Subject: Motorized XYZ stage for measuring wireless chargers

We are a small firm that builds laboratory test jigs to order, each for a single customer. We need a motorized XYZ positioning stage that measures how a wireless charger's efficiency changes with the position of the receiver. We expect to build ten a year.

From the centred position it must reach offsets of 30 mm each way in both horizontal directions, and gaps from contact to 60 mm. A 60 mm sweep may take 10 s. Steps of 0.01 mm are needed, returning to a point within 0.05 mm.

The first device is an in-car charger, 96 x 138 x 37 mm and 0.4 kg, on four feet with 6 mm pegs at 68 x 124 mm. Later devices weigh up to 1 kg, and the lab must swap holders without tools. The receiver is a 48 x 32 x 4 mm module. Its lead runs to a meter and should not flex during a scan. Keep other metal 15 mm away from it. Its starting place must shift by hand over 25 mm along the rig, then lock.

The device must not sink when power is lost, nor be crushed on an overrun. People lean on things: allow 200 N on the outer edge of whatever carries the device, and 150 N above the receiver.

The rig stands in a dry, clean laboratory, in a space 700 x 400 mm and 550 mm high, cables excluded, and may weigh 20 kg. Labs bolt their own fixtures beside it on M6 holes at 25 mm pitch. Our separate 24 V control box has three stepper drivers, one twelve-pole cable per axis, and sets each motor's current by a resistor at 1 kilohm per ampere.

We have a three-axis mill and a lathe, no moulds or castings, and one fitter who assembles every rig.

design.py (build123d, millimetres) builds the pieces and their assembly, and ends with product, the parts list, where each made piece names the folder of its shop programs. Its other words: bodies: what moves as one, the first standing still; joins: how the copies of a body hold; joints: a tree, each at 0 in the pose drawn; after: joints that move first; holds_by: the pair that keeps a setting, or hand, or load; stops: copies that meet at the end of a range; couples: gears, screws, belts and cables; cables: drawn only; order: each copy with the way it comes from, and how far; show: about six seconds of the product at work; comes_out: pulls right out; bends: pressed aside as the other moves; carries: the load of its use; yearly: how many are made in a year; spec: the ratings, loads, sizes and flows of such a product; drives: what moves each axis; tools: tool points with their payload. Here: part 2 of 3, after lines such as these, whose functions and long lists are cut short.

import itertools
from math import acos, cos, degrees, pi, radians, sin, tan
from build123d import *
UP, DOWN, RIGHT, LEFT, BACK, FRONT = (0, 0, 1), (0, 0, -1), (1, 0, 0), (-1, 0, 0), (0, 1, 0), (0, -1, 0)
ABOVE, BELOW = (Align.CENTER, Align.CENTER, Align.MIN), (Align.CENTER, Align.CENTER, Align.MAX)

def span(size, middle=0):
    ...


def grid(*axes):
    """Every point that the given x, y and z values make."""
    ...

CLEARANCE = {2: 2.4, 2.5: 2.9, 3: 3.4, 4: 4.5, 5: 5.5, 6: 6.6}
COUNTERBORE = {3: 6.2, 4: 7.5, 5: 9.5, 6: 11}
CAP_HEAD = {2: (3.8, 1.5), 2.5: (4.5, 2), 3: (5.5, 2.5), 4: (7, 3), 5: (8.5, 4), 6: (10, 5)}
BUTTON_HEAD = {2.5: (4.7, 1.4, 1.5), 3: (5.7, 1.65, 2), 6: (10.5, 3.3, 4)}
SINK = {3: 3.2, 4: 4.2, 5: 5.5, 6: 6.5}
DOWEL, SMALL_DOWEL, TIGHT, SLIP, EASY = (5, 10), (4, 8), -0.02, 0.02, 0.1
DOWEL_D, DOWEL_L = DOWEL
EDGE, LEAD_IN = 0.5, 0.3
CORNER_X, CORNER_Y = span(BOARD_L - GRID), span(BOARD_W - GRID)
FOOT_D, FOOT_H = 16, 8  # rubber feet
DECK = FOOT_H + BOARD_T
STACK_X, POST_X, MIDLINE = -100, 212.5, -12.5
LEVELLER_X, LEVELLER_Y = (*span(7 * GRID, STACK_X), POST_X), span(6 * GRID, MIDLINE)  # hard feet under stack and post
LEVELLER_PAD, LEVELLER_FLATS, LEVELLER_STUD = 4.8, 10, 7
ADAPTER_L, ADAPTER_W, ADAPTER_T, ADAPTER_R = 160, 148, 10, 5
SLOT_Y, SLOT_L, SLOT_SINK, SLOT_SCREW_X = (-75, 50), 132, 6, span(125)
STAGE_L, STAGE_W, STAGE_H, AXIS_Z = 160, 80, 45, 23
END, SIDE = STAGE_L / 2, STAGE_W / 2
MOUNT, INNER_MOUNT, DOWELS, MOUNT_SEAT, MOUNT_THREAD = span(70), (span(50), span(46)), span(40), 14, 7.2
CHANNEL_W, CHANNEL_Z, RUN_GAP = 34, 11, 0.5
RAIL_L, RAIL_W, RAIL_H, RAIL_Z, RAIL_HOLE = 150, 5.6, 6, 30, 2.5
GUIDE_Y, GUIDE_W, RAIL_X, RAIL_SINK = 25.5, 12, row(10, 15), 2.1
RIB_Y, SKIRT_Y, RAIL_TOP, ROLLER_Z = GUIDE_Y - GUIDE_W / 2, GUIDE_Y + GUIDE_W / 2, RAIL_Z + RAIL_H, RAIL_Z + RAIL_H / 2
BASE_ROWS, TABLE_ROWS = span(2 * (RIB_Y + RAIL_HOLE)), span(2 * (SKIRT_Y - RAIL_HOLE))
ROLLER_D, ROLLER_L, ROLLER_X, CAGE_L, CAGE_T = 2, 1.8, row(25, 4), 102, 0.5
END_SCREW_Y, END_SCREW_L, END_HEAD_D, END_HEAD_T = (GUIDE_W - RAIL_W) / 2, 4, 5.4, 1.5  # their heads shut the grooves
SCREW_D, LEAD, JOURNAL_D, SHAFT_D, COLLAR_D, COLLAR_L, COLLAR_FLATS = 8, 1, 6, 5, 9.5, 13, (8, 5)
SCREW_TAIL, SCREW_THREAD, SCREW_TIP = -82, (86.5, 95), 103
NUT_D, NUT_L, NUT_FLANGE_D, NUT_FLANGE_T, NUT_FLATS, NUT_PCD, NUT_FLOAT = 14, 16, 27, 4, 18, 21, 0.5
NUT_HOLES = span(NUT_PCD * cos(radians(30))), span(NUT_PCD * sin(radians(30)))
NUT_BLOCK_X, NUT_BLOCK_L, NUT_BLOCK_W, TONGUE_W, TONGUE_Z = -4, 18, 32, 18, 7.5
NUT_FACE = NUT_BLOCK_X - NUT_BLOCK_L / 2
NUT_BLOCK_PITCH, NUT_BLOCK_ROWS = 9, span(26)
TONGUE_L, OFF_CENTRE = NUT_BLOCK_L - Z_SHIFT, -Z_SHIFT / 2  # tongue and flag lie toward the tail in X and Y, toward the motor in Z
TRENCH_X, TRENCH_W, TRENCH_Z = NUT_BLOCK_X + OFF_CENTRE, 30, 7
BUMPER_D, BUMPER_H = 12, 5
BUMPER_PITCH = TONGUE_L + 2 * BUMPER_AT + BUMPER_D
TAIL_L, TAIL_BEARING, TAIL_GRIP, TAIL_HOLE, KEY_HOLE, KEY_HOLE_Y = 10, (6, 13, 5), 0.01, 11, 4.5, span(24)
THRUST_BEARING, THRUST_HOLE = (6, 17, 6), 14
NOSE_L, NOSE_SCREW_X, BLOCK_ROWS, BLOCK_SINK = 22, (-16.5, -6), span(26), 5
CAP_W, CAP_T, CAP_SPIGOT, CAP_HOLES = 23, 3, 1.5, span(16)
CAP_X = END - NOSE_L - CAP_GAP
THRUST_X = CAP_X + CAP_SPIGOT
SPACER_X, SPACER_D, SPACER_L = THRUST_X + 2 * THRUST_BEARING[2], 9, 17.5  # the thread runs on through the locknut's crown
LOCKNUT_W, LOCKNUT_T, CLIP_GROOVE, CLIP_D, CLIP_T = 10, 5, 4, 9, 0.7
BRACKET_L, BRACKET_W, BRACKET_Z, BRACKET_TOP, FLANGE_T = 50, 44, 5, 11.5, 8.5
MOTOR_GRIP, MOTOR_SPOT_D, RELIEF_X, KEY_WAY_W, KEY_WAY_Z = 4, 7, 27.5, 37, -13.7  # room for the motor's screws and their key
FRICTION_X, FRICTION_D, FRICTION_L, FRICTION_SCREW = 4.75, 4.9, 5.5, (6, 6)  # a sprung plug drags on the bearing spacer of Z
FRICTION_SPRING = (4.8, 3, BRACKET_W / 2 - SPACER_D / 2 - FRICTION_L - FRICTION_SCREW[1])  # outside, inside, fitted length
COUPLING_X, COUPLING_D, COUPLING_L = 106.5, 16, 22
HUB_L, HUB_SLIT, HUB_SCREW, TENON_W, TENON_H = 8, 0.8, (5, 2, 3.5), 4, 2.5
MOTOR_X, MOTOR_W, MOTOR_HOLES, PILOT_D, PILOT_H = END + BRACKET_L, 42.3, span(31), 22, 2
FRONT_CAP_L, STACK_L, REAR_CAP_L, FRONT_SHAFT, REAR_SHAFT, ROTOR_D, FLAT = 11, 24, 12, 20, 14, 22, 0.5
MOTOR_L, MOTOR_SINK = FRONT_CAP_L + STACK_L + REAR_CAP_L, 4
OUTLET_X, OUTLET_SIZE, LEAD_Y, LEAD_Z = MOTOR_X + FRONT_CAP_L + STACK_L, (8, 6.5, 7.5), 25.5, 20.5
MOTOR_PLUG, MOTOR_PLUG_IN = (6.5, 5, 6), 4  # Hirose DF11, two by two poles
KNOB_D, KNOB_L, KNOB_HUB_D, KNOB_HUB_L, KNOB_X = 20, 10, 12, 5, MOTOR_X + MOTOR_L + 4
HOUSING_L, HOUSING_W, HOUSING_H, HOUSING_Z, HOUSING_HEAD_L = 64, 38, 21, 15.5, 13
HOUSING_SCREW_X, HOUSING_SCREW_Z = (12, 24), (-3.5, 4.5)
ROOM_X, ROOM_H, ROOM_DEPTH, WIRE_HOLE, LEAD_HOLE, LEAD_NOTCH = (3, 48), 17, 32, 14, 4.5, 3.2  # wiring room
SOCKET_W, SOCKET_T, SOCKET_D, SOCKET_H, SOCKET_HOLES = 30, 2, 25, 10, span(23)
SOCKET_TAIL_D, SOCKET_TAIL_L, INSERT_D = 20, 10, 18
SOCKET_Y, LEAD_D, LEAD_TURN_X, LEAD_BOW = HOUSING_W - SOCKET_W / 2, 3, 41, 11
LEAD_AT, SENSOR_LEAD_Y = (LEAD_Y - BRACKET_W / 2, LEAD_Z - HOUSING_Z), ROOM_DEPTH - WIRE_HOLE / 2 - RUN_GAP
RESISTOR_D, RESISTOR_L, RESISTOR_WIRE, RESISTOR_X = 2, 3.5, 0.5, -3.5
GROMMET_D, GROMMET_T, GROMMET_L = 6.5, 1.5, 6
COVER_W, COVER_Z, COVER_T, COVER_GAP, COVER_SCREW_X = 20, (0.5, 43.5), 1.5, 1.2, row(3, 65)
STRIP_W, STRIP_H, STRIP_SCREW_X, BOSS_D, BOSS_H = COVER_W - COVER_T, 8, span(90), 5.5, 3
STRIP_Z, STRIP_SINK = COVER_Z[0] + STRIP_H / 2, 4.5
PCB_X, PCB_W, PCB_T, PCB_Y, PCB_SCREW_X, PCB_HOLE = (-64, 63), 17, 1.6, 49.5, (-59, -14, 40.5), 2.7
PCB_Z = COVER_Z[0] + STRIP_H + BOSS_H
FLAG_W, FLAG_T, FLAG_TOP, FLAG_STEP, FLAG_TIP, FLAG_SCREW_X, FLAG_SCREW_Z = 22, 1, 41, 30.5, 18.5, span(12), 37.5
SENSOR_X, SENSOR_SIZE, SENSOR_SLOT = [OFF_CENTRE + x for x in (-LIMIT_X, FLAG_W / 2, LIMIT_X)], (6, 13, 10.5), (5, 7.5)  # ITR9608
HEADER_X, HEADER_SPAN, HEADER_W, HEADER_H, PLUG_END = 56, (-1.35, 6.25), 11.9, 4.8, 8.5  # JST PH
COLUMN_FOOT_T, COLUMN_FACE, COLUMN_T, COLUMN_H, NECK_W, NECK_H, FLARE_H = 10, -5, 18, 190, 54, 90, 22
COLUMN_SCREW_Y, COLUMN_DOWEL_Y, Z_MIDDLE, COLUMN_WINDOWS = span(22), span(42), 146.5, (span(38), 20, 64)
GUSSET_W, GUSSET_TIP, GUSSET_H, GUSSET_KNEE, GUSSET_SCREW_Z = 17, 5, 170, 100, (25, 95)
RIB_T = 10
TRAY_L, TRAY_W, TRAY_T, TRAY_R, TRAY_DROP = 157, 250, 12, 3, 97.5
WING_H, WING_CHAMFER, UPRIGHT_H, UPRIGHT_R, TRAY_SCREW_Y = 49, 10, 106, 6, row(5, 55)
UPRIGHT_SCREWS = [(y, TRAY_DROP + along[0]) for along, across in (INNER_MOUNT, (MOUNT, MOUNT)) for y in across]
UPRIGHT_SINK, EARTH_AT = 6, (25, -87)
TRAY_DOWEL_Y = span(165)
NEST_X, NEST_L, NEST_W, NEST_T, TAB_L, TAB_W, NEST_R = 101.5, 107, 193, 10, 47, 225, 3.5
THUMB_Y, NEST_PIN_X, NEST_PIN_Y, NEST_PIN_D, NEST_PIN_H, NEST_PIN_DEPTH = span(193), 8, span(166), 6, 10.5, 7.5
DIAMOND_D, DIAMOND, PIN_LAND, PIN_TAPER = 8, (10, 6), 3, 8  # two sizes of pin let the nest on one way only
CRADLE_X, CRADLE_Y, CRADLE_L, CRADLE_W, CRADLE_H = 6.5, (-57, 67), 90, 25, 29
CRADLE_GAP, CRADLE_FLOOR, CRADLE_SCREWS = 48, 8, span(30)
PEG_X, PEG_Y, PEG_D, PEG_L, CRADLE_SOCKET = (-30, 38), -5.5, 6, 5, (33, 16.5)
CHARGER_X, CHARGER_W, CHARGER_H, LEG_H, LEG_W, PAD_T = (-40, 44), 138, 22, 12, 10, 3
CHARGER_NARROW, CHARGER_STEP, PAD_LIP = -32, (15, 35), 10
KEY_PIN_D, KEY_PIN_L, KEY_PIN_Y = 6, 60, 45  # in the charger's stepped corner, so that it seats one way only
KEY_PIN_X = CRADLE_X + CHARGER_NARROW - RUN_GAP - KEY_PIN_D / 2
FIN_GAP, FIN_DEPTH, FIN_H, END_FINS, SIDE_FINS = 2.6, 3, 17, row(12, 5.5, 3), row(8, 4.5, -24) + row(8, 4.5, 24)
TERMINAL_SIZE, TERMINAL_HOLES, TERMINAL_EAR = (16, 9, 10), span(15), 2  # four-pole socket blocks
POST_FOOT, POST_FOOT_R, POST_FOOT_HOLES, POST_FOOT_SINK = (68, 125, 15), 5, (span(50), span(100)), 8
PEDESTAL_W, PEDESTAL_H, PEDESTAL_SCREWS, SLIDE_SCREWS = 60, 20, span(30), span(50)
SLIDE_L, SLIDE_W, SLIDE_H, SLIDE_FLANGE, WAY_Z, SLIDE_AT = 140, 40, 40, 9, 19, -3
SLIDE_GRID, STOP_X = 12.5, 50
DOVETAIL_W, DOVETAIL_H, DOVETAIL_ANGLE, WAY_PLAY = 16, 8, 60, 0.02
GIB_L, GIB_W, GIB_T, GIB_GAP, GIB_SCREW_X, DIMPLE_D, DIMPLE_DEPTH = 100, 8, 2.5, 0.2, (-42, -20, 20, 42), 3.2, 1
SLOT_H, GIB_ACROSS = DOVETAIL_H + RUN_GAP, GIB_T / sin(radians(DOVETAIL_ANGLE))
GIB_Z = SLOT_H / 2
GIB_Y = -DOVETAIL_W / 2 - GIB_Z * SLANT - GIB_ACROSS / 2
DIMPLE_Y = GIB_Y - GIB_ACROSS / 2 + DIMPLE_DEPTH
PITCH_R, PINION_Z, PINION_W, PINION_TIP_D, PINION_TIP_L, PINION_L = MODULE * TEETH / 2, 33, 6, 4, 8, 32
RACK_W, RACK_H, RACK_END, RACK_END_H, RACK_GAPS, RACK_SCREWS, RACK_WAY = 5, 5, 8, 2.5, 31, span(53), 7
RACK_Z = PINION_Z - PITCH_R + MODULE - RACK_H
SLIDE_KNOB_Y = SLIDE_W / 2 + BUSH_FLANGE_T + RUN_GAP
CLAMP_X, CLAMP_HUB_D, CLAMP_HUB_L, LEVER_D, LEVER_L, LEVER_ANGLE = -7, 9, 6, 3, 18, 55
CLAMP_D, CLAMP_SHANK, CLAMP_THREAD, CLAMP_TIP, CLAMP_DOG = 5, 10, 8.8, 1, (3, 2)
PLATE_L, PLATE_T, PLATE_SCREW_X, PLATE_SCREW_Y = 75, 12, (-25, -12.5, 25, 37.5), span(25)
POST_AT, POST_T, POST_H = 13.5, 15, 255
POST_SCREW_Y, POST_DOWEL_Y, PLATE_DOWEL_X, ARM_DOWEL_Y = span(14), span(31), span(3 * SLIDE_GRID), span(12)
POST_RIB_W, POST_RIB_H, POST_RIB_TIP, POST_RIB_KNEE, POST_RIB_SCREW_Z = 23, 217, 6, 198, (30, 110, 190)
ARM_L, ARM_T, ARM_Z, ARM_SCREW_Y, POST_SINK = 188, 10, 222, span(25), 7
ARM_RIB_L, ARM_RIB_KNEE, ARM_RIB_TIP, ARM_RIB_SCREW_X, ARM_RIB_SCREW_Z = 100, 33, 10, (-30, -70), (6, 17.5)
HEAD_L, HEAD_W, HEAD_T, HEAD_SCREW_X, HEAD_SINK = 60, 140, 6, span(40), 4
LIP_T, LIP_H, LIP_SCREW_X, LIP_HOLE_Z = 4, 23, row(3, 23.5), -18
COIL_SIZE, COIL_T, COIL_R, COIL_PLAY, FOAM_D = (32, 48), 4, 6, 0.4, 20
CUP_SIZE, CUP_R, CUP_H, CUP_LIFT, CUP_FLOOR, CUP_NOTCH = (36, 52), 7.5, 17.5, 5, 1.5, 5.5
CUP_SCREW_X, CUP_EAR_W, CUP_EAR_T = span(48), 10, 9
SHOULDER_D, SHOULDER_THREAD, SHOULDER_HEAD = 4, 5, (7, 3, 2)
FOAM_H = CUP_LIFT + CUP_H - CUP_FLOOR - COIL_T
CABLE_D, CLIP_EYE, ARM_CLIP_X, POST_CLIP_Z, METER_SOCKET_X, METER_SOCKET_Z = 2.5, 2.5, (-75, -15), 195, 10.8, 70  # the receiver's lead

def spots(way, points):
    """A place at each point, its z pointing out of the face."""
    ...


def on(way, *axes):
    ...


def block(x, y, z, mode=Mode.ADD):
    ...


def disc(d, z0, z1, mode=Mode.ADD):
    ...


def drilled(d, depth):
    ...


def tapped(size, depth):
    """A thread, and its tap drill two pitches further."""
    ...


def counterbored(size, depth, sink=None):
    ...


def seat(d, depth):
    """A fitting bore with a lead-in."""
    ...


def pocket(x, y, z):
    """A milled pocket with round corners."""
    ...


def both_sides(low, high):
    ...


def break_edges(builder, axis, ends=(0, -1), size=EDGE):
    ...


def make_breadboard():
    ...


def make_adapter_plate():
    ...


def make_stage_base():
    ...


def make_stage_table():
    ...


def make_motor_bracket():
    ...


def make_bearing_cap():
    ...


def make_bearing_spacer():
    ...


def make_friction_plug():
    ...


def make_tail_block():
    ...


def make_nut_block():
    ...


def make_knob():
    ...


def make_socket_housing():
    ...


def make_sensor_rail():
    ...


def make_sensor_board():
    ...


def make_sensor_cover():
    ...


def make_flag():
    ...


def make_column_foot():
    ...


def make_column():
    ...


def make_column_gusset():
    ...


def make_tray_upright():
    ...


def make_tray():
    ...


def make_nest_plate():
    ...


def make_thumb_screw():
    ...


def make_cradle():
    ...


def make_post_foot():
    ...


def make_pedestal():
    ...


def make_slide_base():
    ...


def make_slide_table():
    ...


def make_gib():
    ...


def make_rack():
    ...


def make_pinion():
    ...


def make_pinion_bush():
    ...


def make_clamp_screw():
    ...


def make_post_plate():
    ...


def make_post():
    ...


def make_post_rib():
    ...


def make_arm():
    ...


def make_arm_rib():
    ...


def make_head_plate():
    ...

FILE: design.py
def make_head_lip():
    with BuildPart() as lip:
        block(span(HEAD_L), (0, LIP_T), (-LIP_H, 0))
        break_edges(lip, Axis.Y)
        with on(BACK, LIP_SCREW_X, LIP_T, -HEAD_T / 2):
            drilled(CLEARANCE[3], LIP_T)
        with on(BACK, LIP_SCREW_X[::2], LIP_T, LIP_HOLE_Z):
            tapped(3, LIP_T)  # with the receiver cup taken off, screws in these clamp a customer's phone or receiver
    return lip.part


def make_receiver_cup():
    floor = CUP_FLOOR - CUP_H
    with BuildPart() as cup:
        with BuildSketch() as outline:
            RectangleRounded(*CUP_SIZE, CUP_R)
            SlotCenterToCenter(2 * CUP_SCREW_X[1], CUP_EAR_W)
            fillet([outline.vertices().sort_by_distance(root)[0] for root in grid(span(CUP_SIZE[0]), span(CUP_EAR_W))], NEST_R)
        extrude(amount=-CUP_EAR_T)
        with BuildSketch():
            RectangleRounded(*CUP_SIZE, CUP_R)
        extrude(amount=-CUP_H)
        break_edges(cup, Axis.Z, [0])
        pocket(*(span(size + COIL_PLAY) for size in COIL_SIZE), (floor, 0))
        block(span(CUP_NOTCH), (0, CUP_SIZE[1]), (floor, 0), Mode.SUBTRACT)
        with on(UP, CUP_SCREW_X, 0, 0):
            seat(SHOULDER_D + EASY, CUP_EAR_T)
    return cup.part


# ---------------------------------------------------------------- bought parts

def hex_socket(flats, z):
    with BuildSketch(Plane.XY.offset(z)) as socket:
        RegularPolygon(flats / 2, 6, major_radius=False)
    return socket.sketch


def make_cap_screw(size, length):
    head_d, key = CAP_HEAD[size]
    with BuildPart() as screw:
        disc(size, -length, 0)
        disc(head_d, 0, size)
        break_edges(screw, Axis.Z, size=size / 10)
        extrude(hex_socket(key, size), amount=-0.55 * size, mode=Mode.SUBTRACT)
    return screw.part


def make_button_screw(size, length):
    head_d, height, key = BUTTON_HEAD[size]
    with BuildPart() as screw:
        with BuildSketch(Plane.XZ):
            with BuildLine():
                rim, crown = (head_d / 2, 0.15 * height), (0.62 * key, height)
                Polyline(crown, (0, height), (0, -length), (size / 2, -length), (size / 2, 0), (head_d / 2, 0), rim)
                RadiusArc(rim, crown, -0.6 * head_d)
            make_face()
        revolve(axis=Axis.Z)
        extrude(hex_socket(key, height), amount=-0.6 * height, mode=Mode.SUBTRACT)
    return screw.part


def make_set_screw(size, length):
    with BuildPart() as screw:
        disc(size, -length, 0)
        break_edges(screw, Axis.Z, [0], 0.12 * size)
        extrude(hex_socket(size / 2, 0), amount=-0.4 * length, mode=Mode.SUBTRACT)
    return screw.part


def make_pin(d, length):
    with BuildPart() as pin:
        disc(d, 0, length)
        break_edges(pin, Axis.Z, size=d / 10)
    return pin.part


def make_shoulder_screw():
    (head_d, head_t, key), shoulder = SHOULDER_HEAD, CUP_LIFT + CUP_EAR_T
    with BuildPart() as screw:
        disc(3, -shoulder - SHOULDER_THREAD, 0)  # M3
        disc(SHOULDER_D, -shoulder, 0)
        disc(head_d, 0, head_t)
        break_edges(screw, Axis.Z, size=LEAD_IN)
        extrude(hex_socket(key, head_t), amount=-0.6 * head_t, mode=Mode.SUBTRACT)
    return screw.part


def make_end_screw():
    with BuildPart() as screw:
        disc(2, -END_SCREW_L, 0)  # M2
        disc(END_HEAD_D, 0, END_HEAD_T)
        extrude(hex_socket(CAP_HEAD[2][1], END_HEAD_T), amount=-0.8 * END_HEAD_T, mode=Mode.SUBTRACT)
    return screw.part


def make_locating_pin(d, diamond=False):
    """A short land under a taper: the nest comes free even when it is lifted by one edge."""
    nose = NEST_PIN_H - PIN_LAND
    with BuildPart() as pin:
        disc(d, 0, PIN_LAND)
        with Locations((0, 0, PIN_LAND)):
            Cone(d / 2, d / 2 - nose * tan(radians(PIN_TAPER)), nose, align=ABOVE)
        if diamond:
            with BuildSketch():
                Polygon(*((x, y) for side in (1, -1) for x, y in ((side * DIAMOND[0] / 2, 0), (0, side * DIAMOND[1] / 2))), align=None)
            extrude(amount=NEST_PIN_H, mode=Mode.INTERSECT)
        disc(NEST_PIN_D, -NEST_PIN_DEPTH, 0)
        break_edges(pin, Axis.Z, [0])
    return pin.part


def make_levelling_foot():
    with BuildPart() as foot:
        with BuildSketch():
            RegularPolygon(LEVELLER_FLATS / 2, 6, major_radius=False)
        extrude(amount=FOOT_H)  # lock nut
        disc(FOOT_D, 0, LEVELLER_PAD)
        disc(6, FOOT_H, FOOT_H + LEVELLER_STUD)  # M6
        break_edges(foot, Axis.Z)
    return foot.part


def make_rubber_foot():
    with BuildPart() as foot:
        Cone(FOOT_D / 2 - 1.5, FOOT_D / 2, FOOT_H, align=ABOVE)
        disc(6, 0, FOOT_H, Mode.SUBTRACT)
    return foot.part


def make_pad(d, height):
    with BuildPart() as pad:
        disc(d, 0, height)
    return pad.part


def make_receiver_coil():
    with BuildPart() as coil:
        with BuildSketch():
            RectangleRounded(*COIL_SIZE, COIL_R)
        extrude(amount=COIL_T)
    return coil.part


def make_rail(tapped_through):
    """A V-grooved rail that lies at -y of the rollers' line."""
    with BuildPart() as rail:
        block(span(RAIL_L), (-GUIDE_W / 2, RAIL_W - GUIDE_W / 2), span(RAIL_H))
        Box(RAIL_L, ROLLER_D, ROLLER_D, rotation=(45, 0, 0), mode=Mode.SUBTRACT)
        with on(UP, RAIL_X, RAIL_HOLE - GUIDE_W / 2, RAIL_H / 2):
            if tapped_through:
                drilled(3, RAIL_H)
            else:
                drilled(CLEARANCE[2], RAIL_H)
                drilled(4.1, RAIL_SINK)
        for way, x in zip((LEFT, RIGHT), span(RAIL_L)):
            with on(way, x, -END_SCREW_Y, 0):
                drilled(2, END_SCREW_L + 1)  # M2 for the end screws
    return rail.part


def make_roller_cage():
    with BuildPart() as cage:
        Box(CAGE_L, CAGE_T, RAIL_H - 2 * RUN_GAP)
        with Locations(*(Location((x, 0, 0), (45 + 90 * k, 0, 0)) for k, x in enumerate(ROLLER_X))):
            Cylinder(ROLLER_D / 2, ROLLER_L)
        Box(ROLLER_D + EASY, ROLLER_D + EASY, ROLLER_L + EASY, rotation=(45, 0, 0), mode=Mode.SUBTRACT)
    return cage.part


def make_roller():
    with BuildPart() as roller:
        Cylinder(ROLLER_D / 2, ROLLER_L)
    return roller.part


def make_ball_screw():
    collar, (flats, flats_l) = THRUST_X - COLLAR_L, COLLAR_FLATS
    with BuildPart() as screw:
        disc(JOURNAL_D, SCREW_TAIL, SCREW_THREAD[1])
        disc(SCREW_D, TAIL_BEARING[2] - END, THRUST_X)
        disc(COLLAR_D, collar, THRUST_X)
        for y in both_sides(flats / 2, COLLAR_D):  # a spanner holds these while the locknut is tightened
            block(span(COLLAR_D), y, (collar, collar + flats_l), Mode.SUBTRACT)
        disc(SHAFT_D, SCREW_THREAD[1], SCREW_TIP)
        break_edges(screw, Axis.Z, size=LEAD_IN)
        with BuildSketch(Plane.XY.offset(-END)):  # DIN 6799 groove
            Circle(JOURNAL_D)
            Circle(CLIP_GROOVE / 2, mode=Mode.SUBTRACT)
        extrude(amount=-CLIP_T - 0.05, mode=Mode.SUBTRACT)
    return screw.part


def make_ball_nut():
    with BuildPart() as nut:
        with BuildSketch():
            Circle(NUT_FLANGE_D / 2)
            Rectangle(NUT_FLANGE_D, NUT_FLATS, mode=Mode.INTERSECT)
        extrude(amount=-NUT_FLANGE_T)
        disc(NUT_D, 0, NUT_L - NUT_FLANGE_T)
        break_edges(nut, Axis.Z, [-1], LEAD_IN)
        disc(SCREW_D + 0.06, -NUT_L, NUT_L, Mode.SUBTRACT)
        with on(UP, *NUT_HOLES, 0):
            drilled(CLEARANCE[3], NUT_FLANGE_T)
    return nut.part


def race_d(bore, outside):
    return round(bore + 0.32 * (outside - bore), 1)


def make_inner_ring(bore, outside, width):
    with BuildPart() as ring:
        disc(race_d(bore, outside), 0, width)
        disc(bore, 0, width, Mode.SUBTRACT)
    return ring.part


def make_outer_ring(bore, outside, width):
    with BuildPart() as ring:
        disc(outside, 0, width)
        disc(outside - 0.25 * (outside - bore), 0, width, Mode.SUBTRACT)
        disc(outside, LEAD_IN, width - LEAD_IN)  # balls and shields
        disc(race_d(bore, outside) + 0.1, 0, width, Mode.SUBTRACT)
    return ring.part


def make_friction_spring():
    """A coil spring, drawn as a sleeve of its fitted length."""
    outside, inside, length = FRICTION_SPRING
    with BuildPart() as spring:
        disc(outside, 0, length)
        disc(inside, 0, length, Mode.SUBTRACT)
    return spring.part


def make_locknut():
    """A plain 10 mm socket reaches it through the bracket's motor face."""
    with BuildPart() as nut:
        extrude(hex_socket(LOCKNUT_W, 0), amount=LOCKNUT_T)
        disc(JOURNAL_D, 0, LOCKNUT_T, Mode.SUBTRACT)
    return nut.part


def make_circlip():
    with BuildPart() as clip:
        with BuildSketch():
            Circle(CLIP_D / 2)
            Circle(CLIP_GROOVE / 2, mode=Mode.SUBTRACT)
            Rectangle(CLIP_D, 0.84 * CLIP_GROOVE, align=(Align.MIN, Align.CENTER), mode=Mode.SUBTRACT)
        extrude(amount=CLIP_T)
    return clip.part


def make_coupling_hub():
    x, y, z = HUB_SCREW
    with BuildPart() as hub:
        block(span(COUPLING_D), span(COUPLING_D), (0, HUB_L))
        block(span(TENON_W), span(COUPLING_D), (HUB_L, HUB_L + TENON_H))
        disc(COUPLING_D, 0, COUPLING_L, Mode.INTERSECT)
        disc(SHAFT_D, 0, HUB_L, Mode.SUBTRACT)
        block((0, COUPLING_D), span(HUB_SLIT), (0, HUB_L), Mode.SUBTRACT)  # clamping slit
        with on(BACK, x, y, z):
            disc(4.1, 0, COUPLING_D, Mode.SUBTRACT)
            drilled(CLEARANCE[2], y)
            drilled(2, COUPLING_D)
    return hub.part


def make_coupling_disc():
    half = COUPLING_L / 2 - HUB_L
    with BuildPart() as middle:
        disc(COUPLING_D, -half, half)
        block(span(TENON_W), span(COUPLING_D), (-half, TENON_H - half), Mode.SUBTRACT)
        block(span(COUPLING_D), span(TENON_W), (half - TENON_H, half), Mode.SUBTRACT)
    return middle.part


def motor_section(corner, hole=CLEARANCE[3]):
    with BuildSketch() as section:
        Rectangle(MOTOR_W, MOTOR_W)
        chamfer(section.vertices(), corner)
        with Locations(*grid(MOTOR_HOLES, MOTOR_HOLES)):
            Circle(hole / 2, mode=Mode.SUBTRACT)
        Circle(SHAFT_D / 2 + 0.03, mode=Mode.SUBTRACT)
    return section.sketch


def make_motor_front():
    with BuildPart() as cap:
        extrude(motor_section(4.5, hole=3), amount=FRONT_CAP_L)  # NEMA 17: four M3
        disc(PILOT_D, -PILOT_H, 0)
        break_edges(cap, Axis.Z, [0], LEAD_IN)
        drilled(SHAFT_D + 3, PILOT_H)
    return cap.part


def make_motor_stator():
    with BuildPart() as stator:
        extrude(motor_section(7), amount=STACK_L)
        disc(ROTOR_D + 0.4, 0, STACK_L, Mode.SUBTRACT)
    return stator.part


def make_motor_rear():
    with BuildPart() as cap:
        extrude(motor_section(4.5), amount=REAR_CAP_L)
        break_edges(cap, Axis.Z, [-1])
        with on(UP, MOTOR_HOLES, MOTOR_HOLES, REAR_CAP_L):
            counterbored(3, REAR_CAP_L, MOTOR_SINK)
        with on(UP, 0, 0, REAR_CAP_L):
            drilled(SHAFT_D + 3, PILOT_H)
    return cap.part


def make_motor_rotor():
    with BuildPart() as rotor:
        disc(SHAFT_D, -FRONT_SHAFT, MOTOR_L + REAR_SHAFT)
        break_edges(rotor, Axis.Z, size=LEAD_IN)
        disc(ROTOR_D, FRONT_CAP_L + 0.2, FRONT_CAP_L + STACK_L - 0.2)
        block(span(SHAFT_D), (SHAFT_D / 2 - FLAT, SHAFT_D), (MOTOR_L + 1, MOTOR_L + REAR_SHAFT), Mode.SUBTRACT)
    return rotor.part


def make_motor_outlet():
    length, height, width = OUTLET_SIZE
    with BuildPart() as outlet:
        block((0, length), span(height), span(width))
        fillet(outlet.edges().filter_by(Axis.Z).sort_by_distance((length, height, 0))[0], length - MOTOR_PLUG_IN)
        block((0, MOTOR_PLUG_IN), span(MOTOR_PLUG[1]), span(MOTOR_PLUG[2]), Mode.SUBTRACT)
        block((0, MOTOR_PLUG_IN), (-MOTOR_PLUG[1] / 2, 1 - MOTOR_PLUG[1] / 2), span(1))  # key
    return outlet.part


def make_motor_plug():
    length, height, width = MOTOR_PLUG
    with BuildPart() as plug:
        block((MOTOR_PLUG_IN - length, MOTOR_PLUG_IN), span(height), span(width))
        block((0, MOTOR_PLUG_IN), (-height / 2, 1 - height / 2), span(1), Mode.SUBTRACT)  # keyway
    return plug.part


def make_resistor():
    """It stands on its two bent legs."""
    with BuildPart() as resistor:
        with Locations((0, 0, RESISTOR_D)):
            Cylinder(RESISTOR_D / 2, RESISTOR_L, rotation=(90, 0, 0))
        with Locations(*grid(0, span(RESISTOR_L - 2 * RESISTOR_WIRE), 0)):
            disc(RESISTOR_WIRE, 0, RESISTOR_D)
    return resistor.part


def make_grommet():
    with BuildPart() as grommet:
        disc(LEAD_HOLE, -GROMMET_L, 0)
        disc(GROMMET_D, 0, GROMMET_T)
        break_edges(grommet, Axis.Z, size=LEAD_IN)
        disc(LEAD_D + 0.1, -GROMMET_L, GROMMET_T, Mode.SUBTRACT)
    return grommet.part


def make_slit_grommet():
    """It is opened and put round the lead once the plug has passed the hole."""
    with BuildPart() as grommet:
        disc(WIRE_HOLE, -GROMMET_L, 0)
        break_edges(grommet, Axis.Z, size=LEAD_IN)
        disc(LEAD_D + 0.1, -GROMMET_L, 0, Mode.SUBTRACT)
        block((0, WIRE_HOLE), span(EASY), (-GROMMET_L, 0), Mode.SUBTRACT)
    return grommet.part


def make_socket_shell():
    with BuildPart() as shell:
        with BuildSketch():
            RectangleRounded(SOCKET_W, SOCKET_W, 2)
            with Locations(*grid(SOCKET_HOLES, SOCKET_HOLES)):
                Circle(CLEARANCE[2.5] / 2, mode=Mode.SUBTRACT)
        extrude(amount=SOCKET_T)
        disc(SOCKET_D, 0, SOCKET_T + SOCKET_H)
        disc(SOCKET_TAIL_D, -SOCKET_TAIL_L, 0)
        break_edges(shell, Axis.Z)
        disc(INSERT_D, -SOCKET_TAIL_L, SOCKET_T, Mode.SUBTRACT)
        disc(SOCKET_D - 4, SOCKET_T, SOCKET_T + SOCKET_H, Mode.SUBTRACT)
    return shell.part


def make_socket_insert():
    top = SOCKET_T + SOCKET_H - EDGE
    with BuildPart() as insert:
        disc(INSERT_D, -SOCKET_TAIL_L, top)
        block(span(2), (INSERT_D / 2 - 1.2, INSERT_D), (SOCKET_T, top), Mode.SUBTRACT)  # keyway
        for radius, count in ((2.2, 3), (6, 9)):
            with Locations((0, 0, top)), PolarLocations(radius, count):
                drilled(1.4, SOCKET_H - 2)
    return insert.part


def make_slot_sensor():
    (length, width, height), (gap, depth) = SENSOR_SIZE, SENSOR_SLOT
    with BuildPart() as sensor:
        Box(length, width, height, align=ABOVE)
        block(span(length), span(gap), (height - depth, height), Mode.SUBTRACT)
    return sensor.part


def make_board_header():
    with BuildPart() as header:
        block(HEADER_SPAN, span(HEADER_W), (0, HEADER_H))
        block((1, HEADER_SPAN[1]), span(HEADER_W - 1.2), span(HEADER_H - 1.2, HEADER_H / 2), Mode.SUBTRACT)
    return header.part


def make_board_plug():
    with BuildPart() as plug:
        block((1, HEADER_SPAN[1]), span(HEADER_W - 1.2), span(HEADER_H - 1.2, HEADER_H / 2))
        block((HEADER_SPAN[1], PLUG_END), span(HEADER_W), span(HEADER_H - 0.4, HEADER_H / 2))
    return plug.part


def make_socket_block():
    length, width, height = TERMINAL_SIZE
    with BuildPart() as socket:
        with BuildSketch():
            SlotCenterToCenter(2 * TERMINAL_HOLES[1], COUNTERBORE[3], rotation=90)
        extrude(amount=TERMINAL_EAR)
        Box(length, width, height, align=ABOVE)
        block((-length / 2, 0), span(width - 2), (1, height - 2), Mode.SUBTRACT)
        block((-length / 2, 0), span(2), (1, height - 1), Mode.SUBTRACT)  # keyway
        with on(UP, 0, TERMINAL_HOLES, TERMINAL_EAR):
            drilled(CLEARANCE[3], TERMINAL_EAR)
    return socket.part


def make_cable_clip():
    with BuildPart() as clip:
        Box(10, 9, 1, align=ABOVE)
        Box(5, 2 * CLIP_EYE, 2 * CLIP_EYE, align=ABOVE)
        with on(RIGHT, 5, 0, CLIP_EYE):
            drilled(CABLE_D + 0.3, 10)
    return clip.part


def charger_outline(left, right):
    front, back = span(CHARGER_W)
    with BuildSketch() as outline:
        Polygon((left, front), (right, front), (right, back), (CHARGER_NARROW, back),
                (CHARGER_NARROW, CHARGER_STEP[1]), (left, CHARGER_STEP[0]), align=None)
        fillet(outline.vertices(), 2)
    return outline.sketch


def make_charger():
    legs = grid(PEG_X, [y + PEG_Y for y in CRADLE_Y], 0)
    with BuildPart() as charger:
        extrude(charger_outline(*CHARGER_X), amount=CHARGER_H)
        with Locations(*legs):
            Box(LEG_W, LEG_W, LEG_H, align=BELOW)
            disc(PEG_D, -LEG_H - PEG_L, 0)
        with Locations(*grid(END_FINS, -CHARGER_W / 2, CHARGER_H / 2 + 1)):
            Box(FIN_GAP, 2 * FIN_DEPTH, FIN_H, mode=Mode.SUBTRACT)
        with Locations(*grid(CHARGER_X[1], SIDE_FINS, CHARGER_H / 2 + 1)):
            Box(2 * FIN_DEPTH, FIN_GAP, FIN_H - 3, mode=Mode.SUBTRACT)
        with Locations((CHARGER_X[1], 0, CHARGER_H / 2)):
            Box(2 * FIN_DEPTH, 3 * FIN_GAP, CHARGER_H, mode=Mode.SUBTRACT)
        with Locations(*grid(CHARGER_X[1], span(CHARGER_W - 28), CHARGER_H - 4)):  # windows for the pad's catches
            Box(2 * FIN_DEPTH, 15, 4, mode=Mode.SUBTRACT)
    return charger.part


def make_charger_pad():
    with BuildPart() as pad:
        extrude(charger_outline(CHARGER_X[0] - PAD_LIP, CHARGER_X[1] + 2), amount=PAD_T)
        fillet(pad.faces().sort_by(Axis.Z)[-1].edges(), 1)
    return pad.part


# ---------------------------------------------------------------- where the pieces stand

X_STAGE = Pos(STACK_X, MIDLINE, DECK + ADAPTER_T) * Rot(0, 0, 180)
Y_STAGE = Pos(STACK_X, MIDLINE, DECK + ADAPTER_T + STAGE_H) * Rot(0, 0, 90)
ADAPTER = Pos(STACK_X, MIDLINE, DECK)
COLUMN_FOOT = ADAPTER * Pos(0, 0, ADAPTER_T + 2 * STAGE_H)
COLUMN = COLUMN_FOOT * Pos(COLUMN_FACE, 0, COLUMN_FOOT_T)
Z_STAGE = COLUMN * Plane((0, 0, Z_MIDDLE), x_dir=UP, z_dir=RIGHT).location
STAGES = {"x": X_STAGE, "y": Y_STAGE, "z": Z_STAGE}
TRAY = COLUMN * Pos(STAGE_H + TRAY_T, 0, Z_MIDDLE - TRAY_DROP)
NEST = TRAY * Pos(NEST_X, 0, TRAY_T)
CRADLES = [NEST * Pos(CRADLE_X, y, NEST_T) for y in CRADLE_Y]
CHARGER = NEST * Pos(CRADLE_X, 0, NEST_T + CRADLE_H + LEG_H)
SUPPLY_SOCKET = CRADLES[1] * Plane((CRADLE_SOCKET[0], CRADLE_W / 2, CRADLE_SOCKET[1]), x_dir=RIGHT, z_dir=BACK).location
FOOT = Pos(POST_X, MIDLINE, DECK)
SLIDE_BASE = FOOT * Pos(0, 0, POST_FOOT[2] + PEDESTAL_H)
SLIDE = SLIDE_BASE * Pos(SLIDE_AT, 0, WAY_Z)
PINION = SLIDE * Plane((0, 0, PINION_Z - WAY_Z), x_dir=DOWN, z_dir=BACK).location * Rot(0, 0, degrees(SLIDE_AT / PITCH_R))
CLAMP = SLIDE * Plane((CLAMP_X, DIMPLE_Y, GIB_Z), x_dir=RIGHT, z_dir=FRONT).location * Rot(0, 0, -LEVER_ANGLE)
PLATE = SLIDE * Pos(0, 0, SLIDE_H - WAY_Z)
POST = PLATE * Pos(POST_AT, 0, PLATE_T)
ARM = POST * Pos(-POST_T / 2, 0, ARM_Z)
HEAD = ARM * Pos(HEAD_L / 2 - ARM_L, 0, 0)
LIPS = [HEAD * Rot(0, 0, turn) * Pos(0, HEAD_W / 2, 0) for turn in (180, 0)]
CUP = HEAD * Pos(0, 0, -HEAD_T - CUP_LIFT)
COIL = CUP * Pos(0, 0, CUP_FLOOR - CUP_H)
POST_RIB = POST * Pos(POST_T / 2, 0, 0)
METER_SOCKET = POST_RIB * Plane((METER_SOCKET_X, RIB_T / 2, METER_SOCKET_Z), x_dir=UP, z_dir=BACK).location
CABLE_CLIPS = [*(ARM * Plane((x, SLIDE_W / 2, ARM_T / 2), x_dir=RIGHT, z_dir=BACK).location for x in ARM_CLIP_X),
               POST * Plane((0, SLIDE_W / 2, POST_CLIP_Z), x_dir=DOWN, z_dir=BACK).location]


def on_axis(*places):
    """Places on the ball screw's axis, z toward the motor."""
    return [Plane((x, 0, AXIS_Z), x_dir=BACK, z_dir=RIGHT).location for x in places]


def within(frames, way, *axes):
    """A pattern of screws in one frame, or in each of several."""
    return [frame * place for frame in (frames if isinstance(frames, list) else [frames]) for place in spots(way, grid(*axes))]


GUIDES = [Pos(0, GUIDE_Y, ROLLER_Z), Pos(0, -GUIDE_Y, ROLLER_Z) * Rot(0, 0, 180)]
HUBS = [on_axis(COUPLING_X)[0] * turn * Pos(0, 0, -COUPLING_L / 2) for turn in (Rot(0, 0, 0), Rot(180, 0, 90))]
HOUSING = Pos(END, BRACKET_W / 2, HOUSING_Z)
SOCKET = HOUSING * Plane((HOUSING_L, SOCKET_Y, 0), x_dir=BACK, z_dir=RIGHT).location
ON_BOARD = Pos(0, PCB_Y, PCB_Z + PCB_T)
OUTLET = Pos(OUTLET_X, (MOTOR_W + OUTLET_SIZE[1]) / 2, LEAD_Z)


def rail_ends(y):
    """Both ends of a pair of rails, the tail's first."""
    return [place for way, x in zip((LEFT, RIGHT), span(RAIL_L)) for place in spots(way, grid(x, span(2 * y), ROLLER_Z))]


IN_STAGE = {
    "Stage base": [Pos()],
    "Stage dowel": spots(UP, grid(DOWELS, 0, -DOWEL_L / 2)),
    "Stage screw": spots(UP, grid(MOUNT, MOUNT, MOUNT_SEAT)),
    "Bumper": spots(UP, grid(span(BUMPER_PITCH, TRENCH_X), 0, TRENCH_Z)),
    "Base rail": GUIDES,
    "Base end screw": rail_ends(GUIDE_Y - END_SCREW_Y),
    "Base rail screw": spots(UP, grid(RAIL_X, BASE_ROWS, RAIL_TOP - RAIL_SINK)),
    "Motor bracket": [Pos(END, 0, AXIS_Z)],
    "Tail block": [Pos(-END, 0, AXIS_Z)],
    "Block screw": spots(DOWN, grid([TAIL_L / 2 - END, *(END + x for x in NOSE_SCREW_X)], BLOCK_ROWS, BLOCK_SINK)),
    "Thrust outer ring": on_axis(THRUST_X + THRUST_BEARING[2], THRUST_X),
    "Tail outer ring": on_axis(-END),
    "Bearing cap": on_axis(CAP_X),
    "Cap screw": within(on_axis(CAP_X), DOWN, CAP_HOLES, CAP_HOLES, -CAP_T),
    "Motor front": on_axis(MOTOR_X),
    "Motor stator": on_axis(MOTOR_X + FRONT_CAP_L),
    "Motor rear": on_axis(MOTOR_X + FRONT_CAP_L + STACK_L),
    "Motor outlet": [OUTLET],
    "Motor plug": [OUTLET],
    "Motor tie screw": within(on_axis(MOTOR_X), UP, MOTOR_HOLES, MOTOR_HOLES, MOTOR_L - MOTOR_SINK),
    "Motor screw": spots(LEFT, grid(MOTOR_X - MOTOR_GRIP, MOTOR_HOLES, [AXIS_Z + z for z in MOTOR_HOLES])),
    "Socket housing": [HOUSING],
    "Lead grommet": spots(RIGHT, [(END + HOUSING_L - HOUSING_HEAD_L, LEAD_Y, LEAD_Z)]),
    "Slit grommet": within(HOUSING, LEFT, 0, SENSOR_LEAD_Y, 0),
    "Housing screw": within(HOUSING, BACK, HOUSING_SCREW_X, HOUSING_W - SINK[3], HOUSING_SCREW_Z),
    "Socket shell": [SOCKET],
    "Socket insert": [SOCKET],
    "Current resistor": within(SOCKET, DOWN, RESISTOR_X, 0, -SOCKET_TAIL_L),
    "Socket screw": within(SOCKET, UP, SOCKET_HOLES, SOCKET_HOLES, SOCKET_T),
    "Sensor rail": [Pos(0, SIDE, STRIP_Z)],
    "Sensor rail screw": spots(BACK, grid(STRIP_SCREW_X, SIDE + STRIP_W - STRIP_SINK, STRIP_Z)),
    "Sensor board": [Pos(0, PCB_Y, PCB_Z)],
    "Board screw": within(ON_BOARD, UP, PCB_SCREW_X, 0, 0),
    "Slot sensor": [ON_BOARD * Pos(x, 0, 0) for x in SENSOR_X],
    "Board header": [ON_BOARD * Pos(HEADER_X, 0, 0)],
    "Board plug": [ON_BOARD * Pos(HEADER_X, 0, 0)],
    "Sensor cover": [Pos(0, SIDE + COVER_W, COVER_Z[0])],
    "Cover screw": spots(BACK, grid(COVER_SCREW_X, SIDE + COVER_W, STRIP_Z)),
}
ON_TABLE = {
    "Stage table": [Pos()],
    "Table rail": [guide * Rot(0, 0, 180) for guide in GUIDES],
    "Table end screw": rail_ends(GUIDE_Y + END_SCREW_Y),
    "Table rail screw": spots(UP, grid(RAIL_X, TABLE_ROWS, STAGE_H - SINK[3])),
    "Preload screw": spots(FRONT, grid(RAIL_X, -SKIRT_Y - 6, ROLLER_Z)),
    "Nut block": [Pos(NUT_BLOCK_X, 0, AXIS_Z)],
    "Nut block screw": spots(UP, grid(span(NUT_BLOCK_PITCH, NUT_BLOCK_X), NUT_BLOCK_ROWS, STAGE_H - SINK[3])),
    "Ball nut": on_axis(NUT_FACE),
    "Flange screw": within(on_axis(NUT_FACE), DOWN, *NUT_HOLES, -NUT_FLANGE_T),
    "Flag": [Pos(OFF_CENTRE, SIDE, FLAG_SCREW_Z)],
    "Flag screw": spots(BACK, grid(FLAG_SCREW_X, SIDE + FLAG_T, FLAG_SCREW_Z)),
}
ON_SCREW = {
    "Ball screw": on_axis(0),
    "Thrust inner ring": IN_STAGE["Thrust outer ring"],
    "Tail inner ring": IN_STAGE["Tail outer ring"],
    "Circlip": [on_axis(-END - CLIP_T)[0] * Rot(0, 0, -90)],
    "Bearing spacer": on_axis(SPACER_X),
    "Locknut": on_axis(SPACER_X + SPACER_L),
    "Coupling hub": HUBS,
    "Coupling disc": on_axis(COUPLING_X),
    "Hub screw": within(HUBS, BACK, *HUB_SCREW),
    "Motor rotor": on_axis(MOTOR_X),
    "Knob": on_axis(KNOB_X),
    "Knob screw": within(on_axis(KNOB_X), BACK, 0, KNOB_HUB_D / 2, KNOB_HUB_L / 2),
}
STAGE_PARTS = {**IN_STAGE, **ON_TABLE, **ON_SCREW, "Roller cage": GUIDES, "Roller": [guide * Rot(45, 0, 0) for guide in GUIDES]}

FRICTION = Z_STAGE * spots(FRONT, [(END + FRICTION_X, 0, AXIS_Z)])[0]  # from the screw's axis outward
FRICTION_PARTS = ["Friction plug-1", "Friction spring-1", "Friction screw-1"]
Z_PARTS = {**STAGE_PARTS, "Nut block": [Pos(NUT_BLOCK_X, 0, AXIS_Z) * Rot(0, 0, 180)], "Flag": [Pos(-OFF_CENTRE, SIDE, FLAG_SCREW_Z)]}


def staged(name, piece):
    """The copies of a stage's piece, in X, Y and Z."""
    return [stage * place * piece for axis, stage in STAGES.items() for place in (Z_PARTS if axis == "z" else STAGE_PARTS)[name]]


def each(places, piece):
    return [place * piece for place in places]


if __name__ == "__main__":
    knob, knob_screw, dowel, socket_block = make_knob(), make_set_screw(3, 4), make_pin(*DOWEL), make_socket_block()
    small_dowel, sunk, end_screw = make_pin(*SMALL_DOWEL), SMALL_DOWEL[1] / 2, make_end_screw()
    m3x10, m4x12, m4x16, m4x20, m5x16, m6x16 = (make_cap_screw(*size) for size in ((3, 10), (4, 12), (4, 16), (4, 20), (5, 16), (6, 16)))
    slide_knob = PINION * Pos(0, 0, SLIDE_KNOB_Y)
    assembly = Compound(children=[
        Pos(0, 0, FOOT_H) * make_breadboard(),  # Breadboard-1
        *each(spots(UP, grid(CORNER_X, CORNER_Y, 0)), make_rubber_foot()),  # Rubber foot
        *each(spots(UP, grid(CORNER_X, CORNER_Y, DECK - SINK[6])), make_cap_screw(6, 10)),  # Foot screw
        *each(spots(UP, grid(LEVELLER_X, LEVELLER_Y, 0)), make_levelling_foot()),  # Levelling foot
        ADAPTER * make_adapter_plate(),  # Adapter plate-1
        *each(within(ADAPTER, UP, SLOT_SCREW_X, SLOT_Y, ADAPTER_T - SLOT_SINK), make_cap_screw(6, 12)),  # Adapter screw
        *staged("Stage base", make_stage_base()),  # Stage base
        *staged("Stage dowel", dowel),  # Stage dowel
        *staged("Stage screw", m4x20),  # Stage screw
        *staged("Bumper", make_pad(BUMPER_D, BUMPER_H)),  # Bumper
        *staged("Base rail", make_rail(False)),  # Base rail
        *staged("Base rail screw", make_cap_screw(2, 8)),  # Base rail screw
        *staged("Base end screw", end_screw),  # Base end screw
        *staged("Roller cage", make_roller_cage()),  # Roller cage
        *staged("Roller", make_roller()),  # Roller
        *staged("Table rail", make_rail(True)),  # Table rail
        *staged("Table end screw", end_screw),  # Table end screw
        *staged("Stage table", make_stage_table()),  # Stage table
        *staged("Table rail screw", m3x10),  # Table rail screw
        *staged("Preload screw", make_set_screw(3, 6)),  # Preload screw
        *staged("Ball screw", make_ball_screw()),  # Ball screw
        *staged("Ball nut", make_ball_nut()),  # Ball nut
        *staged("Flange screw", m3x10),  # Flange screw
        *staged("Nut block", make_nut_block()),  # Nut block
        *staged("Nut block screw", m3x10),  # Nut block screw
        *staged("Motor bracket", make_motor_bracket()),  # Motor bracket
        *staged("Tail block", make_tail_block()),  # Tail block
        *staged("Block screw", m4x12),  # Block screw
        *staged("Thrust outer ring", make_outer_ring(*THRUST_BEARING)),  # Thrust outer ring
        *staged("Thrust inner ring", make_inner_ring(*THRUST_BEARING)),  # Thrust inner ring
        *staged("Tail outer ring", make_outer_ring(*TAIL_BEARING)),  # Tail outer ring
        *staged("Tail inner ring", make_inner_ring(*TAIL_BEARING)),  # Tail inner ring
        *staged("Circlip", make_circlip()),  # Circlip
        *staged("Bearing cap", make_bearing_cap()),  # Bearing cap
        *staged("Cap screw", make_cap_screw(3, 8)),  # Cap screw
        *staged("Bearing spacer", make_bearing_spacer()),  # Bearing spacer
        *staged("Locknut", make_locknut()),  # Locknut
        FRICTION * Pos(0, 0, SPACER_D / 2) * make_friction_plug(),  # Friction plug-1
        FRICTION * Pos(0, 0, SPACER_D / 2 + FRICTION_L) * make_friction_spring(),  # Friction spring-1
        FRICTION * Pos(0, 0, BRACKET_W / 2) * make_set_screw(*FRICTION_SCREW),  # Friction screw-1
        *staged("Coupling hub", make_coupling_hub()),  # Coupling hub
        *staged("Coupling disc", make_coupling_disc()),  # Coupling disc
        *staged("Hub screw", make_cap_screw(2, 6)),  # Hub screw
        *staged("Motor front", make_motor_front()),  # Motor front
        *staged("Motor stator", make_motor_stator()),  # Motor stator
        *staged("Motor rear", make_motor_rear()),  # Motor rear
        *staged("Motor rotor", make_motor_rotor()),  # Motor rotor
        *staged("Motor outlet", make_motor_outlet()),  # Motor outlet
        *staged("Motor plug", make_motor_plug()),  # Motor plug
        *staged("Motor tie screw", make_cap_screw(3, 35)),  # Motor tie screw
        *staged("Motor screw", make_cap_screw(3, 8)),  # Motor screw
        *staged("Knob", knob),  # Knob
        *staged("Knob screw", knob_screw),  # Knob screw
        *staged("Socket housing", make_socket_housing()),  # Socket housing
        *staged("Lead grommet", make_grommet()),  # Lead grommet
        *staged("Slit grommet", make_slit_grommet()),  # Slit grommet
        *staged("Housing screw", make_cap_screw(3, 40)),  # Housing screw
        *staged("Socket shell", make_socket_shell()),  # Socket shell
        *staged("Socket insert", make_socket_insert()),  # Socket insert
        *staged("Current resistor", make_resistor()),  # Current resistor
        *staged("Socket screw", make_button_screw(2.5, 6)),  # Socket screw
        *staged("Sensor rail", make_sensor_rail()),  # Sensor rail
        *staged("Sensor rail screw", make_cap_screw(3, 20)),  # Sensor rail screw
        *staged("Sensor board", make_sensor_board()),  # Sensor board
        *staged("Board screw", make_cap_screw(2.5, 6)),  # Board screw
        *staged("Slot sensor", make_slot_sensor()),  # Slot sensor
        *staged("Board header", make_board_header()),  # Board header
        *staged("Board plug", make_board_plug()),  # Board plug
        *staged("Flag", make_flag()),  # Flag
        *staged("Flag screw", make_cap_screw(2.5, 5)),  # Flag screw
        *staged("Sensor cover", make_sensor_cover()),  # Sensor cover
        *staged("Cover screw", make_button_screw(3, 6)),  # Cover screw
        COLUMN_FOOT * make_column_foot(),  # Column foot-1
        *each(within(COLUMN_FOOT, UP, DOWELS, 0, -DOWEL_L / 2), dowel),  # Column dowel
        *each(within(COLUMN_FOOT, UP, MOUNT, MOUNT, COLUMN_FOOT_T), m4x16),  # Column foot screw
        COLUMN * make_column(),  # Column-1
        *each(within(COLUMN, UP, -COLUMN_T / 2, COLUMN_DOWEL_Y, -DOWEL_L / 2), dowel),  # Foot dowel
        *each(within(COLUMN_FOOT, DOWN, COLUMN_FACE - COLUMN_T / 2, COLUMN_SCREW_Y, SINK[6]), m6x16),  # Column screw
        COLUMN * Pos(-COLUMN_T, 0, 0) * make_column_gusset(),  # Column gusset-1
        *each(within(COLUMN, RIGHT, -SINK[4], 0, GUSSET_SCREW_Z), m4x20),  # Gusset screw
        *each(within(COLUMN_FOOT, DOWN, COLUMN_FACE - COLUMN_T - GUSSET_W / 2, 0, SINK[4]), m4x12),  # Gusset foot screw
        TRAY * make_tray_upright(),  # Tray upright-1
        *each(within(TRAY, RIGHT, -TRAY_T - DOWEL_L / 2, DOWELS, TRAY_DROP), dowel),  # Upright dowel
        *[TRAY * place * m4x12 for place in spots(RIGHT, [(-UPRIGHT_SINK, y, z) for y, z in UPRIGHT_SCREWS])],  # Upright screw
        TRAY * make_tray(),  # Tray-1
        *each(within(TRAY, RIGHT, -DOWEL_L / 2, TRAY_DOWEL_Y, TRAY_T / 2), dowel),  # Tray dowel
        *each(within(TRAY, LEFT, SINK[5] - TRAY_T, TRAY_SCREW_Y, TRAY_T / 2), m5x16),  # Tray screw
        TRAY * Pos(*EARTH_AT, TRAY_T) * make_button_screw(6, 10),  # Earth screw-1
        NEST * Pos(NEST_PIN_X, NEST_PIN_Y[0], 0) * make_locating_pin(NEST_PIN_D),  # Nest pin-1
        NEST * Pos(NEST_PIN_X, NEST_PIN_Y[1], 0) * make_locating_pin(DIAMOND_D, diamond=True),  # Diamond pin-1
        NEST * make_nest_plate(),  # Nest plate-1
        NEST * Pos(KEY_PIN_X, KEY_PIN_Y, 0) * make_pin(KEY_PIN_D, KEY_PIN_L),  # Key pin-1
        *each(within(NEST, UP, 0, THUMB_Y, NEST_T), make_thumb_screw()),  # Thumb screw
        *each(CRADLES, make_cradle()),  # Cradle
        *each(within(CRADLES, UP, CRADLE_SCREWS, 0, CRADLE_FLOOR - SINK[4]), m4x12),  # Cradle screw
        CHARGER * make_charger(),  # Charger-1
        CHARGER * Pos(0, 0, CHARGER_H) * make_charger_pad(),  # Charger pad-1
        FOOT * make_post_foot(),  # Post foot-1
        *each(within(FOOT, UP, *POST_FOOT_HOLES, POST_FOOT[2] - POST_FOOT_SINK), m6x16),  # Post foot screw
        FOOT * Pos(0, 0, POST_FOOT[2]) * make_pedestal(),  # Pedestal-1
        *each(within(FOOT, DOWN, PEDESTAL_SCREWS, PEDESTAL_SCREWS, SINK[5]), make_cap_screw(5, 20)),  # Pedestal screw
        *each(within(FOOT, UP, 0, DOWELS, POST_FOOT[2] - DOWEL_L / 2) + within(SLIDE_BASE, UP, DOWELS, 0, -DOWEL_L / 2), dowel),  # Pedestal dowel
        SLIDE_BASE * make_slide_base(),  # Slide base-1
        *each(within(SLIDE_BASE, UP, SLIDE_SCREWS, SLIDE_SCREWS, SLIDE_FLANGE - SINK[4]), m4x12),  # Slide screw
        SLIDE_BASE * Pos(0, 0, RACK_Z) * make_rack(),  # Rack-1
        *each(within(SLIDE_BASE, UP, RACK_SCREWS, 0, RACK_Z + RACK_END_H), make_cap_screw(2, 6)),  # Rack screw
        SLIDE * make_slide_table(),  # Slide table-1
        *each(within(SLIDE, DOWN, span(2 * STOP_X), 0, SLOT_H), make_cap_screw(6, 10)),  # Stop screw
        SLIDE * Pos(0, GIB_Y, GIB_Z) * Rot(90 - DOVETAIL_ANGLE, 0, 0) * make_gib(),  # Gib-1
        *each(within(SLIDE, FRONT, GIB_SCREW_X, DIMPLE_Y - 6, GIB_Z), make_set_screw(3, 6)),  # Gib screw
        PINION * make_pinion(),  # Pinion-1
        PINION * Pos(0, 0, SLIDE_W / 2) * make_pinion_bush(),  # Pinion bush-1
        slide_knob * knob,  # Knob-4
        *each(within(slide_knob, BACK, 0, KNOB_HUB_D / 2, KNOB_HUB_L / 2), knob_screw),  # Knob screw
        CLAMP * make_clamp_screw(),  # Clamp screw-1
        *each(within(CLAMP, RIGHT, -CLAMP_HUB_D / 2, 0, CLAMP_SHANK + CLAMP_HUB_L / 2), make_pin(LEVER_D, LEVER_L)),  # Clamp lever
        PLATE * make_post_plate(),  # Post plate-1
        *each(within(PLATE, UP, PLATE_SCREW_X, PLATE_SCREW_Y, PLATE_T), make_cap_screw(4, 18)),  # Plate screw
        *each(within(PLATE, UP, PLATE_DOWEL_X, 0, -sunk) + within(POST, UP, 0, POST_DOWEL_Y, -sunk), small_dowel),  # Plate dowel
        POST * make_post(),  # Post-1
        *each(within(PLATE, DOWN, POST_AT, POST_SCREW_Y, SINK[5]), m5x16),  # Post screw
        POST_RIB * make_post_rib(),  # Post rib-1
        *each(within(POST, LEFT, POST_SINK - POST_T / 2, 0, POST_RIB_SCREW_Z), m4x16),  # Post rib screw
        *each(within(PLATE, DOWN, POST_AT + (POST_T + POST_RIB_W) / 2, 0, SINK[4]), make_cap_screw(4, 14)),  # Rib foot screw
        ARM * make_arm(),  # Arm-1
        *each(within(ARM, RIGHT, -sunk, ARM_DOWEL_Y, ARM_T / 2), small_dowel),  # Arm dowel
        *each(within(ARM, RIGHT, POST_T - POST_SINK, ARM_SCREW_Y, ARM_T / 2), m4x16),  # Arm screw
        *each(within(ARM, RIGHT, POST_T - POST_SINK, 0, [ARM_T + z for z in ARM_RIB_SCREW_Z]), m4x16),  # Arm screw
        ARM * Pos(0, 0, ARM_T) * make_arm_rib(),  # Arm rib-1
        *each(within(ARM, DOWN, ARM_RIB_SCREW_X, 0, SINK[4]), m4x12),  # Arm rib screw
        HEAD * make_head_plate(),  # Head plate-1
        *each(within(HEAD, UP, 0, ARM_SCREW_Y, -sunk), small_dowel),  # Head dowel
        *each(within(HEAD, UP, HEAD_SCREW_X, ARM_SCREW_Y, ARM_T - HEAD_SINK), m4x12),  # Head screw
        *each(LIPS, make_head_lip()),  # Head lip
        *each(within(LIPS, BACK, LIP_SCREW_X, LIP_T, -HEAD_T / 2), make_button_screw(3, 10)),  # Lip screw
        CUP * make_receiver_cup(),  # Receiver cup-1
        *each(within(CUP, DOWN, CUP_SCREW_X, 0, -CUP_EAR_T), make_shoulder_screw()),  # Cup screw
        COIL * make_receiver_coil(),  # Receiver coil-1
        COIL * Pos(0, 0, COIL_T) * make_pad(FOAM_D, FOAM_H),  # Foam pad-1
        *each(CABLE_CLIPS, make_cable_clip()),  # Cable clip
        *each([SUPPLY_SOCKET, METER_SOCKET], socket_block),  # Socket block
        *each(within([SUPPLY_SOCKET, METER_SOCKET], UP, 0, TERMINAL_HOLES, TERMINAL_EAR), make_cap_screw(3, 8)),  # Socket block screw
    ])


# ---------------------------------------------------------------- the product

def copies(name, count, first=1):
    return [f"{name}-{k}" for k in range(first, first + count)]


def of(axis, *names):
    """The copies of these pieces in one stage."""
    index = list(STAGES).index(axis)
    return [copy for name in names for copy in copies(name, len(STAGE_PARTS[name]), index * len(STAGE_PARTS[name]) + 1)]


def point(frame, *local):
    return [round(v, 3) for v in (frame * Pos(*local)).position]


def way(frame, local):
    return [round(v, 6) for v in (frame * Pos(*local)).position - frame.position]


def put(names, side=None, travel=60):
    names = [names] if isinstance(names, str) else names
    return {"put": names, "from": list(side), "travel": travel} if side else {"put": names}


def group(name, *steps):
    return {"group": name, "steps": list(steps)}
